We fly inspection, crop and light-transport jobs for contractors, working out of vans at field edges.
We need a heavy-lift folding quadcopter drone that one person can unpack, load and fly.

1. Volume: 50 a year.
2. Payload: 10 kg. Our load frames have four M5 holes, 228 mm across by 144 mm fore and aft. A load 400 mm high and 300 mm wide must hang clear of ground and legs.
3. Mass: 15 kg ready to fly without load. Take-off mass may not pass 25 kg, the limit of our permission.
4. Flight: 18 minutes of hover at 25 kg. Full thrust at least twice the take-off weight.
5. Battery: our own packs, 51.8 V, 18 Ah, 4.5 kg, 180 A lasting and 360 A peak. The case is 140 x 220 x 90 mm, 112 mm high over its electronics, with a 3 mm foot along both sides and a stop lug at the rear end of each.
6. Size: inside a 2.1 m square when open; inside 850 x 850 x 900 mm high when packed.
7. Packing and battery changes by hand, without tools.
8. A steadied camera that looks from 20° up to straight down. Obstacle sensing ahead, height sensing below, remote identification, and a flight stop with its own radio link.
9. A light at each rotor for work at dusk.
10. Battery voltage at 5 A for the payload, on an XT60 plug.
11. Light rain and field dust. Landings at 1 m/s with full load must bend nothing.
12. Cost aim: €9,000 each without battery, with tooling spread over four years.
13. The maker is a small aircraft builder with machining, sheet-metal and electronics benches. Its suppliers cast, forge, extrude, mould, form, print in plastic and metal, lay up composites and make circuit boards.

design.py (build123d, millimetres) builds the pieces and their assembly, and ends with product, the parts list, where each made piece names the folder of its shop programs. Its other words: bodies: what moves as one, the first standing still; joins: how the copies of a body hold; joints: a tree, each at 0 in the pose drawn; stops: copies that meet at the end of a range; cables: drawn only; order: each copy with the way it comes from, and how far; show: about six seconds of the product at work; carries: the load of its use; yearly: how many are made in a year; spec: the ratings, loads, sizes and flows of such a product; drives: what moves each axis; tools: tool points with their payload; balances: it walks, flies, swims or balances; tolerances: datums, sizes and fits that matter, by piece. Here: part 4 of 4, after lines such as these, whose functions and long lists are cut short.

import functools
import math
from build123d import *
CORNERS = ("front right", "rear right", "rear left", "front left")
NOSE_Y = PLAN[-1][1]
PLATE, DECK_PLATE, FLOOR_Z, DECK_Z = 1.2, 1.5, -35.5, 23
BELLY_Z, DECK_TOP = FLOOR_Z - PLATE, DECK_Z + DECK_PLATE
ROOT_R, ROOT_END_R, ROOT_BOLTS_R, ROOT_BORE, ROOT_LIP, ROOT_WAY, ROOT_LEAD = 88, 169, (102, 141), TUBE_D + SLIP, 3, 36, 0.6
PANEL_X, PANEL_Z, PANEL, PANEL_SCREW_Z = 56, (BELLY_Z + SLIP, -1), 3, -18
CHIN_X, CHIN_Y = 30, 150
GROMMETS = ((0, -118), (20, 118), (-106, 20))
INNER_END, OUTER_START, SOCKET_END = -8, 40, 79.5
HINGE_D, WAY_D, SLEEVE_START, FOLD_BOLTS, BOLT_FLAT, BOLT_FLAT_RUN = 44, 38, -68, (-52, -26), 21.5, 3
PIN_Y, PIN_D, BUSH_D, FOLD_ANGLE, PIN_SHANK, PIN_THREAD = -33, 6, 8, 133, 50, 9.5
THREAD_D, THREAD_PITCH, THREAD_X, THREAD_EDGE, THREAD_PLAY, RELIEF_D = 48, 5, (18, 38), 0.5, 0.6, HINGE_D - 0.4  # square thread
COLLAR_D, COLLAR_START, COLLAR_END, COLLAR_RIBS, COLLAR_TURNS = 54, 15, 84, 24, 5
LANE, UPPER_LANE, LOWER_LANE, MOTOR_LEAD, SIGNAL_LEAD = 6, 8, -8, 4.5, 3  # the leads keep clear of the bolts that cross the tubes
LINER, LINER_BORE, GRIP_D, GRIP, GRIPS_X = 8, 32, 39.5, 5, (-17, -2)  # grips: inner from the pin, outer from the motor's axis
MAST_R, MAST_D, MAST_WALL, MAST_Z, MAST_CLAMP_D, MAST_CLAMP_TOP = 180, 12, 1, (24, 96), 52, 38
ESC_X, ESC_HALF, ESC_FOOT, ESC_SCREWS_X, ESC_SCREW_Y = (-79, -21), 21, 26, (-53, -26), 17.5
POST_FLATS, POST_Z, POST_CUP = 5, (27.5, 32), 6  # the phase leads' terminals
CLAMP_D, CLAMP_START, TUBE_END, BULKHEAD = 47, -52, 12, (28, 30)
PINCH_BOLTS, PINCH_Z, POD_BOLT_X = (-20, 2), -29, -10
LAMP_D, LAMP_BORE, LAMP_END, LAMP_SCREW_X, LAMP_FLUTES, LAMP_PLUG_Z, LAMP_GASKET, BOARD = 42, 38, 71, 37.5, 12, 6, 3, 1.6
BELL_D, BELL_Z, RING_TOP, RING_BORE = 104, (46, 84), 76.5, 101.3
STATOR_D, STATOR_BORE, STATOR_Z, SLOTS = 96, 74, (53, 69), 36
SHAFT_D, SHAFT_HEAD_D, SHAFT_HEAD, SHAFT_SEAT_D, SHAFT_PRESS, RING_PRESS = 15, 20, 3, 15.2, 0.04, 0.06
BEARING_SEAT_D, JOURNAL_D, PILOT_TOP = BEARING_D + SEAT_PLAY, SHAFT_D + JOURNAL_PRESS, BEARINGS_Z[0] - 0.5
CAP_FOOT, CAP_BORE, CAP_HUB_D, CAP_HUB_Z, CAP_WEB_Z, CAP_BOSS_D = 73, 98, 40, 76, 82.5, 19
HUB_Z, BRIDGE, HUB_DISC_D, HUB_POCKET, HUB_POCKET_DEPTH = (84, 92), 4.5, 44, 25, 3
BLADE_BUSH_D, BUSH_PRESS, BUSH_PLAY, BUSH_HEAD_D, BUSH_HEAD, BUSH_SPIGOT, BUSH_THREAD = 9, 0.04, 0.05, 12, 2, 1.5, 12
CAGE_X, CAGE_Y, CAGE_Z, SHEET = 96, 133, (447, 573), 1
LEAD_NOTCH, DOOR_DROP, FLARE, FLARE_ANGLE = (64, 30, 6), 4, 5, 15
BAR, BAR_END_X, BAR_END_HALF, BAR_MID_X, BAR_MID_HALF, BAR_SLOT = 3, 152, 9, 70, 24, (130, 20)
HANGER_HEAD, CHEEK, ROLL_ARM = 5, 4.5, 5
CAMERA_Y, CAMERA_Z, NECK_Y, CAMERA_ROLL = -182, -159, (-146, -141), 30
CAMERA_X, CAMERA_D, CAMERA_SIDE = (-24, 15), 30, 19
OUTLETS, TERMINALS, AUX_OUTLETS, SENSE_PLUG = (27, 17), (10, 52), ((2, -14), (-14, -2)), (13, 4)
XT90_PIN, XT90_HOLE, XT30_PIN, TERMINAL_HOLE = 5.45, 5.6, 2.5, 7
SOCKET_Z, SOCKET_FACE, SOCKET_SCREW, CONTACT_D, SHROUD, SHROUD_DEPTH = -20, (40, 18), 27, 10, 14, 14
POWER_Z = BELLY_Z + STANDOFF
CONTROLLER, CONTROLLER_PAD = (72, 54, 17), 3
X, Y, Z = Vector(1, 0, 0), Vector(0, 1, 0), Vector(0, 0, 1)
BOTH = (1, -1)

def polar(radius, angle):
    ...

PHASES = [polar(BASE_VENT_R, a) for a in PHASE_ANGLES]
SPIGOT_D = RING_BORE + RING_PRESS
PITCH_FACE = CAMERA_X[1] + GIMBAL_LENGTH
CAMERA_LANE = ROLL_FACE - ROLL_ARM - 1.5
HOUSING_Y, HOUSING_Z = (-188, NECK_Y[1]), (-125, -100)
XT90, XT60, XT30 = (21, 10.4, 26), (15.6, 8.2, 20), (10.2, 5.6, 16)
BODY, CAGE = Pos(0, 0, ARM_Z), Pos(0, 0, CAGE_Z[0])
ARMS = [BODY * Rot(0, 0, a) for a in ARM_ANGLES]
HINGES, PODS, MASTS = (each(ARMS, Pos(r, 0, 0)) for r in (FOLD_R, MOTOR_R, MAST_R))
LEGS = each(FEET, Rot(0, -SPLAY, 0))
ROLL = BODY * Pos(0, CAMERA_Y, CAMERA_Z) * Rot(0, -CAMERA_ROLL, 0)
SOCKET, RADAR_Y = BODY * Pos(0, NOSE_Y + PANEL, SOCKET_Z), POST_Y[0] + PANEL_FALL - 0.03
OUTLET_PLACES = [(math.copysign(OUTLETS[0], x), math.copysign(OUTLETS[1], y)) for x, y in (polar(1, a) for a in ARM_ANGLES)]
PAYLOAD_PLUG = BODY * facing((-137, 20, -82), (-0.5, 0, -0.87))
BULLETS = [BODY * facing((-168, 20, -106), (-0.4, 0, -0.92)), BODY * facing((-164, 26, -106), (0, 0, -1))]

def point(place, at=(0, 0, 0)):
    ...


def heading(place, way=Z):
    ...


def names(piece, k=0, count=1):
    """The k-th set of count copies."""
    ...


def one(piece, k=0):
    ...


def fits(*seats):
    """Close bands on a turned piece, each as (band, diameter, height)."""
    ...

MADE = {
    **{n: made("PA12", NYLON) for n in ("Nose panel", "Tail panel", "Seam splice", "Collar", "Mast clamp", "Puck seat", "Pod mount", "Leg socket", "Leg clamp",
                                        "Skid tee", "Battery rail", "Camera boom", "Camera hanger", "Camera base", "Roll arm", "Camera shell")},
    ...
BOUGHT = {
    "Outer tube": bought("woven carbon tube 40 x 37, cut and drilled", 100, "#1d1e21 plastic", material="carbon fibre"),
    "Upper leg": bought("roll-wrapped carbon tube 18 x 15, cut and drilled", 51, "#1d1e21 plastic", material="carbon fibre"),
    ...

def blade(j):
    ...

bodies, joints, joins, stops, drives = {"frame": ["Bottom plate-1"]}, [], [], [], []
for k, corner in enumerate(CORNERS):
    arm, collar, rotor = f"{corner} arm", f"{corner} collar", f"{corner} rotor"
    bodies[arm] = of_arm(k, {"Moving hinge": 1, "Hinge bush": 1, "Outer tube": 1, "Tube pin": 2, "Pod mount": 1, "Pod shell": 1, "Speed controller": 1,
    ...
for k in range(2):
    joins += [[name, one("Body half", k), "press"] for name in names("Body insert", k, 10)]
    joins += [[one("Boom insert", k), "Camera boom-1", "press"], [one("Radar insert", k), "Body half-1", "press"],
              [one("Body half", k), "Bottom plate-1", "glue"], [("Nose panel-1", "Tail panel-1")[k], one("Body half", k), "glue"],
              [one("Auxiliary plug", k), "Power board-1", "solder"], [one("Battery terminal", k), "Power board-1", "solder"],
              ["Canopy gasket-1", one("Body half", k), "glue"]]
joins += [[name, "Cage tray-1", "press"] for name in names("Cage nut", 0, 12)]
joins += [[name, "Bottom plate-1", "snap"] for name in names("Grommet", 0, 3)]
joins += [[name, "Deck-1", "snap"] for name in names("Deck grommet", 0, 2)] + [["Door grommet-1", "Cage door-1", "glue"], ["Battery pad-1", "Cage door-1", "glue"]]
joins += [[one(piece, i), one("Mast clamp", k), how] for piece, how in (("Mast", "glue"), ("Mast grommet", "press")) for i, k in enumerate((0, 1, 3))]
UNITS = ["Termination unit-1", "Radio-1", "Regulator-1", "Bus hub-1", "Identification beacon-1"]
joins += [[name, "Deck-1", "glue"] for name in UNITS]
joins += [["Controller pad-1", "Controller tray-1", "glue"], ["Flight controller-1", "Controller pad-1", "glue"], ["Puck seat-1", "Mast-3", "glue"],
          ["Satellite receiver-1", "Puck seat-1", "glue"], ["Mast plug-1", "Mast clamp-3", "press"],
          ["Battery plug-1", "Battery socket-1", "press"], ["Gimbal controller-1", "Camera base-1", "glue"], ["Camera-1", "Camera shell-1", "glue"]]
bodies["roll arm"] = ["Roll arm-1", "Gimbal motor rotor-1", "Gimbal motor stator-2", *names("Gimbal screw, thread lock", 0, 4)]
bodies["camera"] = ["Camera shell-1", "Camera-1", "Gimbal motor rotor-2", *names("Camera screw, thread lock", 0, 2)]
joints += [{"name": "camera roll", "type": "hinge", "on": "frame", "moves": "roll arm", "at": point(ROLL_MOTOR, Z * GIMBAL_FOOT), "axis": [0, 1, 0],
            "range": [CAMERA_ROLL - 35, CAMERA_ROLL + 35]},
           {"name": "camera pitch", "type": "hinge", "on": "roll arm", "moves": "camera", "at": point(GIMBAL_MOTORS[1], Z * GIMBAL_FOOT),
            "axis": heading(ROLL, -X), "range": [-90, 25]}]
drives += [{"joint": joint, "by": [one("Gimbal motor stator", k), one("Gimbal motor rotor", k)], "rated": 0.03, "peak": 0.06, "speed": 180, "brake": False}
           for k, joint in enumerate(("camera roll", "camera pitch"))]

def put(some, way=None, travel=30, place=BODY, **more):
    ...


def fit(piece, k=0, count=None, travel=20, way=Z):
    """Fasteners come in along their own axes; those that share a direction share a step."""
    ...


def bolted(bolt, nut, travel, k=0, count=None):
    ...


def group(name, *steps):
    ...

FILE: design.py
def arm_steps(k):
    corner, arm = CORNERS[k], ARMS[k]
    part = lambda piece, *how, **more: put(one(piece, k), *how, place=arm, **more)
    bearing = lambda j: put([one("Bearing outer ring", j), one("Bearing inner ring", j)], -Z, 40)
    steps = [
        part("Mast clamp", X, 150), put(one("Lead grip", 2 * k), X, 15, arm),
        group(f"{corner} fork", part("Fixed hinge"), put(one("Fold liner", 2 * k), X, 50, arm), part("Friction washer", -Y, 25)),
        put(f"@{corner} fork", X, 70, arm), *bolted("Hinge bolt", "Hinge bolt nut", 60, k, 2), *bolted("Mast bolt", "Mast nut", 25, k, 1),
        group(f"{corner} outer arm", part("Moving hinge"), part("Hinge bush", Z, 40), put(one("Fold liner", 2 * k + 1), -X, 20, arm), part("Outer tube", X, 45),
              *fit("Tube pin", k, 2, 10), put(one("Lead grip", 2 * k + 1), X, 20, arm)),
        put(f"@{corner} outer arm", X, 50, arm), part("Thrust sleeve", Z, 15), *[put(name, Z, 10) for name in names("Fold spring", k, 2)],
        *bolted("Hinge pin", "Hinge pin nut", 65, k, 1), group(f"{corner} lock", part("Collar"), part("Collar O-ring", -X, 35)),
        {"put": [f"@{corner} lock"], "path": [heading(arm, X * THREAD_PITCH * COLLAR_TURNS), heading(arm, X * 370)], "lead": THREAD_PITCH,
         "at": point(HINGES[k])},
        group(f"{corner} mount", part("Pod mount"), *fit("Pod insert", k, 4, 10), part("Lamp board", X), part("Lamp gasket", X), part("Lamp dome", X),
              *fit("Lamp screw", k, 2, 12)),
        put(f"@{corner} mount", X, 105, arm), *bolted("Pod bolt", "Pod bolt nut", 60, k, 1), *bolted("Pinch bolt", "Pinch nut", 40, k, 2),
        group(f"{corner} bell", part("Bell cap"), part("Rotor ring", -Z, 10), part("Rotor magnets", -Z), part("Motor shaft", Z, 50)),
        group(f"{corner} motor", part("Motor base"), bearing(2 * k + 1), part("Bearing spacer", -Z, 35), part("Wave washer", -Z, 15), part("Inner spacer", -Z, 35),
              bearing(2 * k), part("Stator", Z), put(names("Phase grommet", k, 3), -Z, 15), *fit("Phase terminal", k, 3, 10, -Z), put(f"@{corner} bell", Z, 40),
              part("Shaft retainer", -Z, 10), *fit("Shaft screw, thread lock", k, 1), part("Pod shell", -Z, 25), *fit("Motor screw, thread lock", k, 4, 35),
              part("Speed controller", -Z, 40), *fit("Controller screw, thread lock", k, 4, 30), *fit("Phase screw, thread lock", k, 3, 25)),
        put(f"@{corner} motor", Z, 20), *fit("Shell screw, thread lock", k, 4, 12)]
    return steps


def propeller_steps(k):
    pair = (2 * k, 2 * k + 1)
    return [group(f"{CORNERS[k]} hub", put(one("Hub plate", k)), put(names("Blade bush", k, 2), -Z, 25)), put(f"@{CORNERS[k]} hub", Z, 10),
            *fit("Hub screw, thread lock", k, 4), *[put([one(piece, 2 * j) for j in pair], Z, 20) for piece in ("Blade washer", "Blade O-ring")],
            put([blade(j) for j in pair], Z, 20), *[put([one(piece, 2 * j + 1) for j in pair], Z, 10) for piece in ("Blade washer", "Blade O-ring")],
            put(one("Hub bridge", k), Z, 20),
            *fit("Blade screw, thread lock", k, 2, 30)]


def gear_steps(side):
    steps = [put(one("Skid", side))]
    for k, s in zip((2 * side, 2 * side + 1), BOTH):
        part = lambda piece, *how: put(one(piece, k), *how, place=LEGS[k])
        steps += [part("Skid tee", Y * s, 260), *bolted("Skid bolt", "Skid nut", 35, k, 1), part("Skid cap", Y * s, 70), part("Lower leg", Z, 35),
                  part("Leg splint", Z, 55), part("Leg coupler", Z, 70), part("Upper leg", Z, 55), *fit("Coupler pin", k, 2, 25),
                  part("Leg clamp", Z, 180), part("Leg socket", Z, 35), *bolted("Leg bolt", "Leg nut", 35, k, 3)]
    return [group(f"landing gear {side + 1}", *steps), put(f"@landing gear {side + 1}", -Z, 20), *fit("Leg screw, thread lock", side, 8)]


order = [
    put("Bottom plate-1"), *fit("Standoff", travel=10), *fit("Chin nut", travel=5), put(names("Grommet", 0, 3), Z, 10),
    group("power board", put("Power board-1"), put([*names("Arm plug", 0, 4), *names("Auxiliary plug", 0, 2), *names("Battery terminal", 0, 2)], Z, 10)),
    put("@power board", Z, 10), *fit("Board screw, thread lock"),
    group("front half", put("Body half-1"), *fit("Body insert", 0, 10, 10), *fit("Canopy insert", 0, 2, 10), *fit("Panel insert", 0, 2, 10),
          *fit("Radar insert", travel=10),
          put("Radar-1", Y, 25), *fit("Radar screw, thread lock", travel=12), put("Nose panel-1", -Y, 10), *fit("Panel screw, thread lock", 0, 2, 12)),
    group("tail panel", put("Tail panel-1"), put("Battery socket-1", -Y, 12), *fit("Socket screw, thread lock", travel=12)),
    group("rear half", put("Body half-2"), *fit("Body insert", 1, 10, 10), *fit("Canopy insert", 1, 2, 10), *fit("Panel insert", 1, 2, 10),
          put("@tail panel", Y), *fit("Panel screw, thread lock", 1, 2, 12)),
    put("@front half", Z, 40), put("@rear half", Z, 40), put("Seam splice-1", -X, 6), put("Seam splice-2", X, 6), *fit("Plate screw, thread lock", travel=12),
    *[put(one("Inner tube", k), X, 90, ARMS[k]) for k in range(4)],
    group("deck", put("Deck-1"), *fit("Deck nut", travel=5), put(names("Deck grommet", 0, 2), Z, 10)), put("@deck", Z),
    *bolted("Root bolt", "Root nut", 75),
    *gear_steps(0), *gear_steps(1),
    *[step for k in range(4) for step in arm_steps(k)],
    # The arms' leads are plugged in through the open hatch.
    put("Controller tray-1", Z, 10), *fit("Hatch screw, thread lock", travel=10), put([*UNITS, "Controller pad-1"], Z), put("Flight controller-1", Z),
    put(names("Mast grommet", 0, 3), Z, 25), put(names("Mast", 0, 3), Z, 20),
    put(["Mast plug-1", "Puck seat-1", *names("Antenna", 0, 2)], Z, 20),
    put("Satellite receiver-1", Z, 10), *fit("Antenna screw, thread lock", travel=10),
    group("camera head", put("Camera shell-1"), put(["Gimbal motor rotor-2", "Gimbal motor stator-2"], X, 10, ROLL), *fit("Camera screw, thread lock", travel=45),
          put("Camera-1", -Y, 30, ROLL)),
    group("camera boom", put("Camera boom-1"), *fit("Boom insert", travel=10)),
    group("camera mount", put("Roll arm-1"), put(["Gimbal motor rotor-1", "Gimbal motor stator-1"], Y, 10), *fit("Gimbal screw, thread lock", 1, 2, 10),
          put("@camera head", -Y, 35), *fit("Gimbal screw, thread lock", 0, 2, 10),
          put("Camera base-1", Y, 50), *fit("Neck screw, thread lock", travel=10), put("Gimbal controller-1", Y, 40), put(names("Damper", 0, 4), -Z, 8),
          put("Camera hanger-1", -Y, 45)),
    put("@camera boom", -Z, 10), put("Lidar-1", -Z, 10), *fit("Chin screw, thread lock"), put("@camera mount", -Y, 60), *fit("Hanger screw, thread lock", travel=12),
    *[step for k in range(2) for step in (group(f"bar {k + 1}", put(one("Cross bar", k)), put(names("Load spacer", k, 2), -Z, 10)),
                                          put(f"@bar {k + 1}", -Z, 10))],
    *bolted("Bar bolt", "Bar nut", 35),
    group("cage", put("Cage tray-1"), *fit("Cage nut", travel=5), put("Cage lid-1", Z, 25), put("Cage end-1", -Y),
          *fit("Cage screw, thread lock", travel=10)),
    put("@cage", Y, 300), put(names("Battery rail", 0, 2), Y, 240), *bolted("Tray bolt", "Tray nut", 20),
    put("Canopy gasket-1", Z, 10), put("Canopy-1", path=[[0, 0, 36], [12, 0, 0], [0, 0, 80]]),
    *fit("Canopy washer", travel=5), *fit("Canopy screw", travel=12),
    *[step for k in range(4) for step in propeller_steps(k)],
    put("Battery-1", Y, 260),
    # For a change of battery the door's screws are only loosened.
    group("door", put("Cage door-1"), put("Door grommet-1", Z, 30), put("Battery pad-1", -Y, 10)), put("@door", path=[[0, 0, DOOR_DROP], [0, 30, 0]]),
    *fit("Door screw", travel=10), put("Battery plug-1", Y, 20),
    put(["Payload plug-1", *names("Payload signal plug", 0, 2)], -X, 20),
]

# ---- Wiring

def lead(d, colour, *runs):
    """A cable along runs of (body, place, corners), each corner rounded to a little over three diameters."""
    spots = [(body, Vector(*point(place, corner))) for body, place, corners in runs for corner in corners]
    ways = [(b[1] - a[1]).normalized() for a, b in zip(spots, spots[1:])]
    passes = [(*spots[0], ways[0])]
    for (body, at), before, after in zip(spots[1:], ways, ways[1:]):
        reach = 3.25 * d * math.tan(math.radians(before.get_angle(after)) / 2)
        passes += [(body, at - before * reach, before), (body, at + after * reach, after)] if reach > 1 else [(body, at, before + after)]
    passes.append((*spots[-1], ways[-1]))
    return {"d": d, "finish": f"{colour} rubber", "through": [[body, [round(v, 2) for v in at], [round(v, 3) for v in way]] for body, at, way in passes]}


def in_body(d, colour, *corners):
    return lead(d, colour, ("frame", BODY, corners))


POLES_COLOURS = ((1, "red"), (-1, "black"))
PLUG_TOP, AUX_TOP, PORT_Z = POWER_Z + BOARD + XT90[2], POWER_Z + BOARD + XT30[2], DECK_TOP + 7
CONTROLLER_PORT_Z, ROOT_LANE, ESC_LEAD_Z, TUBE_MOUTH = PORT_Z + PLATE + CONTROLLER_PAD, PLUG_TOP + 3.25 * MOTOR_LEAD, ESC_FOOT + 4, ROOT_R - 14
COIL_X, COIL_R, COIL_PITCH, COIL_TURNS, COIL_STEPS = 100, 14, 66, 3.5, 6


def through_fold(k, y, z):
    """A lead's runs from the inner grip to the outer one. The three leads of an arm are heat-set to one coil in the outer tube: it holds 128 mm
    of slack, of which the fold takes 91 at most, and draws them back through the liners when the arm is opened."""
    arm, start, steps = f"{CORNERS[k]} arm", math.degrees(math.atan2(z, y)), round(COIL_TURNS * COIL_STEPS)
    coil = [(COIL_X + COIL_PITCH * i / COIL_STEPS, *polar(COIL_R, start + 360 * i / COIL_STEPS)) for i in range(steps + 1)]
    return [("frame", HINGES[k], [(FOLD_BOLTS[0] - 10, y, z), (GRIPS_X[0] + GRIP, y, z)]), (arm, HINGES[k], [(OUTER_START, y, z), (COIL_X - 25, y, z), *coil]),
            (arm, PODS[k], [(POD_BOLT_X - 20, -y, -z)])]


# Rails:
#   51.8 V (42 to 58.8). At 42 V and 85 % the four drives take 67 A in loaded hover, 153 A at their rated torque, 241 A at full thrust and 312 A
#     at peak torque and top speed; their controllers' limits and the two fuses allow 330 A at most.
#     Battery, anti-spark plug (the isolator), 6 AWG leads, terminals and power board bear 160 A for good and 360 A for seconds, so that the
#     battery's protection breaks only a short circuit.
#     Four XT90 outlets, 38 A lasting and 80 A peak each, 12 AWG twin through each arm to its speed controller; three phase leads to each stator,
#     26 A in hover and 75 A at peak torque, on screw terminals; a 12 V lead to each lamp board.
#     Two fused XT30 outlets: the regulator (2 A) and the payload lead (5 A).
#   12 V, 5 A from the regulator: radio and its fan; bus hub, which feeds radar, beacon and gimbal controller.
#     The gimbal controller drives both gimbal motors and reads their encoders. The camera has a lead of its own to the radio, for its supply
#     and its video, through the motors' hollow shafts.
#   5 V, 3 A from the regulator: flight controller, which feeds satellite receiver, lidar and termination unit and reads the power board's
#     current and voltage.
#   Stop: all four throttle signals pass through the termination unit, which cuts them on a command of its own radio.
cables = []
for s, colour in POLES_COLOURS:
    x, (ox, oy), plug_end = s * TERMINALS[0], AUX_OUTLETS[1], NOSE_Y + PANEL + 32
    cables += [in_body(8.5, colour, (s * 22, 96, -86), (s * 22, plug_end + 29, -86), (x, plug_end + 29, SOCKET_Z), (x, plug_end, SOCKET_Z)),
               in_body(8.5, colour, (x, NOSE_Y + PANEL - 24, SOCKET_Z), (x, TERMINALS[1] + 20, SOCKET_Z)),
               lead(2.5, colour, ("frame", BODY, [(ox, oy + s * XT30_PIN, AUX_TOP), (ox, oy + s * XT30_PIN, 0), (-106, 20 + s * 1.5, 0), (-106, 20 + s * 1.5, -52)]),
                    ("frame", PAYLOAD_PLUG, [(0, s * 2.5, -22), (0, s * 2.5, 0)]))]
for k, corner in enumerate(CORNERS):
    arm, (ox, oy) = f"{corner} arm", OUTLET_PLACES[k]
    end = math.copysign(1, oy)
    for s, colour in POLES_COLOURS:
        y, pin = s * LANE, oy + s * math.copysign(XT90_PIN, ox)
        cables.append(lead(MOTOR_LEAD, colour, ("frame", BODY, [(ox, pin, PLUG_TOP), (ox, pin, ROOT_LANE)]),
                           ("frame", ARMS[k], [(TUBE_MOUTH, y, ROOT_LANE), (ROOT_BOLTS_R[1], y, ROOT_LANE)]), *through_fold(k, y, UPPER_LANE),
                           (arm, PODS[k], [(24, -y, -UPPER_LANE), (24, -y, ESC_LEAD_Z), (ESC_X[1], -y, ESC_LEAD_Z)])))
    rise_x, rise_y, port_x = (-14, 57, -92) if ox > 0 else (-32, 46, -83)
    cables.append(lead(SIGNAL_LEAD, "grey", ("frame", BODY, [(port_x, end * 31, PORT_Z), (port_x, end * rise_y, PORT_Z), (rise_x, end * rise_y, PORT_Z),
                                                             (rise_x, end * rise_y, LOWER_LANE)]),
                       ("frame", ARMS[k], [(TUBE_MOUTH + 4, LANE, LOWER_LANE), (MAST_R + 15, LANE, LOWER_LANE)]), *through_fold(k, 0, LOWER_LANE),
                       (arm, PODS[k], [(17, 0, -LOWER_LANE), (17, 0, ESC_LEAD_Z - 2), (ESC_X[1], 0, ESC_LEAD_Z - 2)])))
    cables.append(lead(2, "white", (arm, PODS[k], [(ESC_X[1], 0, ESC_LEAD_Z + 2), (22, 0, ESC_LEAD_Z + 2), (22, 0, LAMP_PLUG_Z), (BULKHEAD[1], 0, LAMP_PLUG_Z)])))
    cables += [lead(MOTOR_LEAD, colour, (arm, PODS[k], [(*at, POST_Z[1] + POST_CUP), (*at, STATOR_Z[0] - 3)]))
               for at, colour in zip(PHASES, ("blue", "yellow", "orange"))]
    down_mast = ("frame", ARMS[k], [(MAST_R, 0, MAST_Z[1]), (MAST_R, 0, LOWER_LANE), (ROOT_BOLTS_R[1] + 10, -LANE, LOWER_LANE),
                                    (TUBE_MOUTH + 4, -LANE, LOWER_LANE)])
    if ox > 0:  # antennas to the radio
        cables.append(lead(2.8, "black", down_mast, ("frame", BODY, [(33, end * 48, LOWER_LANE), (33, end * 48, PORT_Z), (72, end * 48, PORT_Z),
                (72, end * 36, PORT_Z)])))
    elif oy < 0:  # satellite receiver to the flight controller
        cables.append(lead(2.8, "black", down_mast, ("frame", BODY, [(-24, -63, LOWER_LANE), (-24, -63, CONTROLLER_PORT_Z), (-24, -30, CONTROLLER_PORT_Z)])))
cables += [
    in_body(4, "red", (*AUX_OUTLETS[0], AUX_TOP), (*AUX_OUTLETS[0], 3), (2, 62, 3), (2, 62, PORT_Z), (2, 77, PORT_Z)),  # board to regulator
    in_body(3, "white", (-8, 77, PORT_Z), (-8, 30, CONTROLLER_PORT_Z)),  # 5 V to the flight controller
    in_body(3, "red", (33, 98, PORT_Z), (88, 98, PORT_Z), (88, 36, PORT_Z)),  # 12 V to the radio
    in_body(3, "red", (-20, 77, PORT_Z), (-20, 66, PORT_Z), (-20, 46, 50), (12, -44, 50), (12, -64, PORT_Z), (12, -77, PORT_Z)),  # 12 V to the hub
    in_body(3, "white", (0, -30, CONTROLLER_PORT_Z), (0, -77, PORT_Z)),  # CAN bus
    in_body(4, "grey", (-39, 0, CONTROLLER_PORT_Z), (-57, 0, PORT_Z)),  # throttle signals and 5 V to the termination unit
    *[in_body(3, "white", (39, s * 10, CONTROLLER_PORT_Z), (52, s * 10, PORT_Z)) for s in BOTH],  # control and telemetry to the radio
    in_body(3, "white", (-33, -106, PORT_Z), (-48, -106, PORT_Z)),  # beacon
    in_body(3, "white", (-12, -77, PORT_Z), (-12, -64, PORT_Z), (-12, -64, -6), (-12, -108, -6), (-12, -124, 14), (-12, 3 - RADAR_Y, 14)),  # radar
    in_body(3, "black", (24, -77, PORT_Z), (24, -62, PORT_Z), (24, -62, -18), (*GROMMETS[0], -18), (*GROMMETS[0], -53),
            (0, -170, -53), (0, -170, HOUSING_Z[0] + 11)),  # gimbal
    in_body(3, "black", (12, CHIN_Y - 10, -51), (*GROMMETS[1], -51), (*GROMMETS[1], -4), (9, 44, -4),
            (9, 44, CONTROLLER_PORT_Z), (9, 30, CONTROLLER_PORT_Z)),  # lidar
    in_body(2.5, "white", (*SENSE_PLUG, POWER_Z + BOARD + 5), (*SENSE_PLUG, 0), (19, 44, 0),
            (19, 44, CONTROLLER_PORT_Z), (19, 30, CONTROLLER_PORT_Z)),  # current and voltage
    *[lead(1.6, "black", ("frame", BODY, [(-22.5 - 3 * i, 30, CONTROLLER_PORT_Z), (-22.5 - 3 * i, 41, CONTROLLER_PORT_Z), (-22.5 - 3 * i, 41, 4 - 3 * i),
                                          (-70, 26, 4 - 3 * i), (-106 + s * 2.6, 20, 10 - 3 * i), (-106 + s * 2.6, 20, -56)]),
           ("frame", plug, [(0, 0, -14), (0, 0, 0)])) for i, (s, plug) in enumerate(zip((-1, 1), BULLETS))],  # payload signals
]
RADIO_TO_GIMBAL = [(88, -36, PORT_Z), (88, -62, PORT_Z), (36, -62, PORT_Z), (36, -62, -12), (2.8, GROMMETS[0][1], -12), (2.8, GROMMETS[0][1], -53),
                   (2.8, -170, -53), (2.8, -170, HOUSING_Z[1] - 8), (2.8, -135.5, HOUSING_Z[1] - 8)]
for i, (x, colour) in enumerate(((0, "grey"), (-1.5, "white"), (1.5, "black"))):  # roll motor, pitch motor, camera
    z, lane = (2, -0.8, -0.8)[i], (0, 0.8, -0.8)[i]
    source = RADIO_TO_GIMBAL if i == 2 else [(x, -149, HOUSING_Z[0] + 7), (x, -135.5, HOUSING_Z[0] + 7)]
    runs = [("frame", BODY, [*source, (x, -135.5, CAMERA_Z + z), (x, NECK_Y[0], CAMERA_Z + z)])]
    if i:
        runs.append(("roll arm", ROLL, [(0, CAMERA_LANE, lane), (PITCH_FACE + ROLL_ARM + 6, CAMERA_LANE, lane), (PITCH_FACE + ROLL_ARM + 6, 0, lane),
                                        (PITCH_FACE, 0, 2.5 if i == 1 else lane)]))
    if i == 2:
        runs.append(("camera", ROLL, [(CAMERA_SIDE / 2, 0, 0)]))
    cables.append(lead(1.4, colour, *runs))

each_corner = lambda joint, value: {f"{corner} {joint}": value for corner in CORNERS}
product = {
    "name": "Heavy-lift folding quadcopter drone",
    "yearly": 50,
    "pieces": {**{n: {"folder": n.lower().replace(" ", "_"), **v} for n, v in MADE.items()}, **BOUGHT},
    "bodies": bodies, "joins": joins, "joints": joints, "stops": stops, "drives": drives,
    "tools": [{"on": "Cross bar-1", "at": [0, 0, CAGE_Z[0] - BAR], "payload_kg": 10}],
    "balances": True,
    "carries": [{"on": names("Cross bar", 0, 2), "newtons": 100}],
    "cables": cables,
    "order": order,
    "show": [{"move": {**each_corner("rotor", 720), "camera roll": CAMERA_ROLL}, "seconds": 1.2},
             {"move": {**each_corner("rotor", 2160), "camera pitch": -90}, "seconds": 1.6, "steady": True},
             {"move": {**each_corner("rotor", 2520), "camera pitch": 0}, "seconds": 0.8},
             {"move": {**each_corner("collar", 360 * COLLAR_TURNS), **{n: v for j in joints if "after" in j for n, v in j["after"].items()}}, "seconds": 1.4},
             {"move": each_corner("fold", FOLD_ANGLE), "seconds": 1.6}],
    "tolerances": {"Motor base": fits(("JS6", BEARING_SEAT_D, STATOR_Z[0])),
                   "Motor shaft": fits(("js6", JOURNAL_D, STATOR_Z[0]), ("js6", SHAFT_SEAT_D + SHAFT_PRESS, CAP_HUB_Z)),
                   "Bell cap": fits(("JS6", SHAFT_SEAT_D, CAP_HUB_Z), ("js6", SPIGOT_D, CAP_FOOT + 2)),
                   "Rotor ring": fits(("JS6", RING_BORE, CAP_FOOT + 2)),
                   "Blade bush": fits(("js6", BLADE_BUSH_D + BUSH_PRESS, HUB_Z[1] - 2))},
    # Watts and rpm are those of loaded hover, 61 N a rotor; at 3800 rpm each gives 150 N and takes 5.4 N m.
    "spec": {"grams": 15000, "volts": 51.8, "watts": 2800, "run_hours": 0.3, "use": "outdoor", "rpm": 2450,
             "loads": [{"on": "Hub plate-1", "newtons": 150, "way": [0, 0, 1]}]},
}
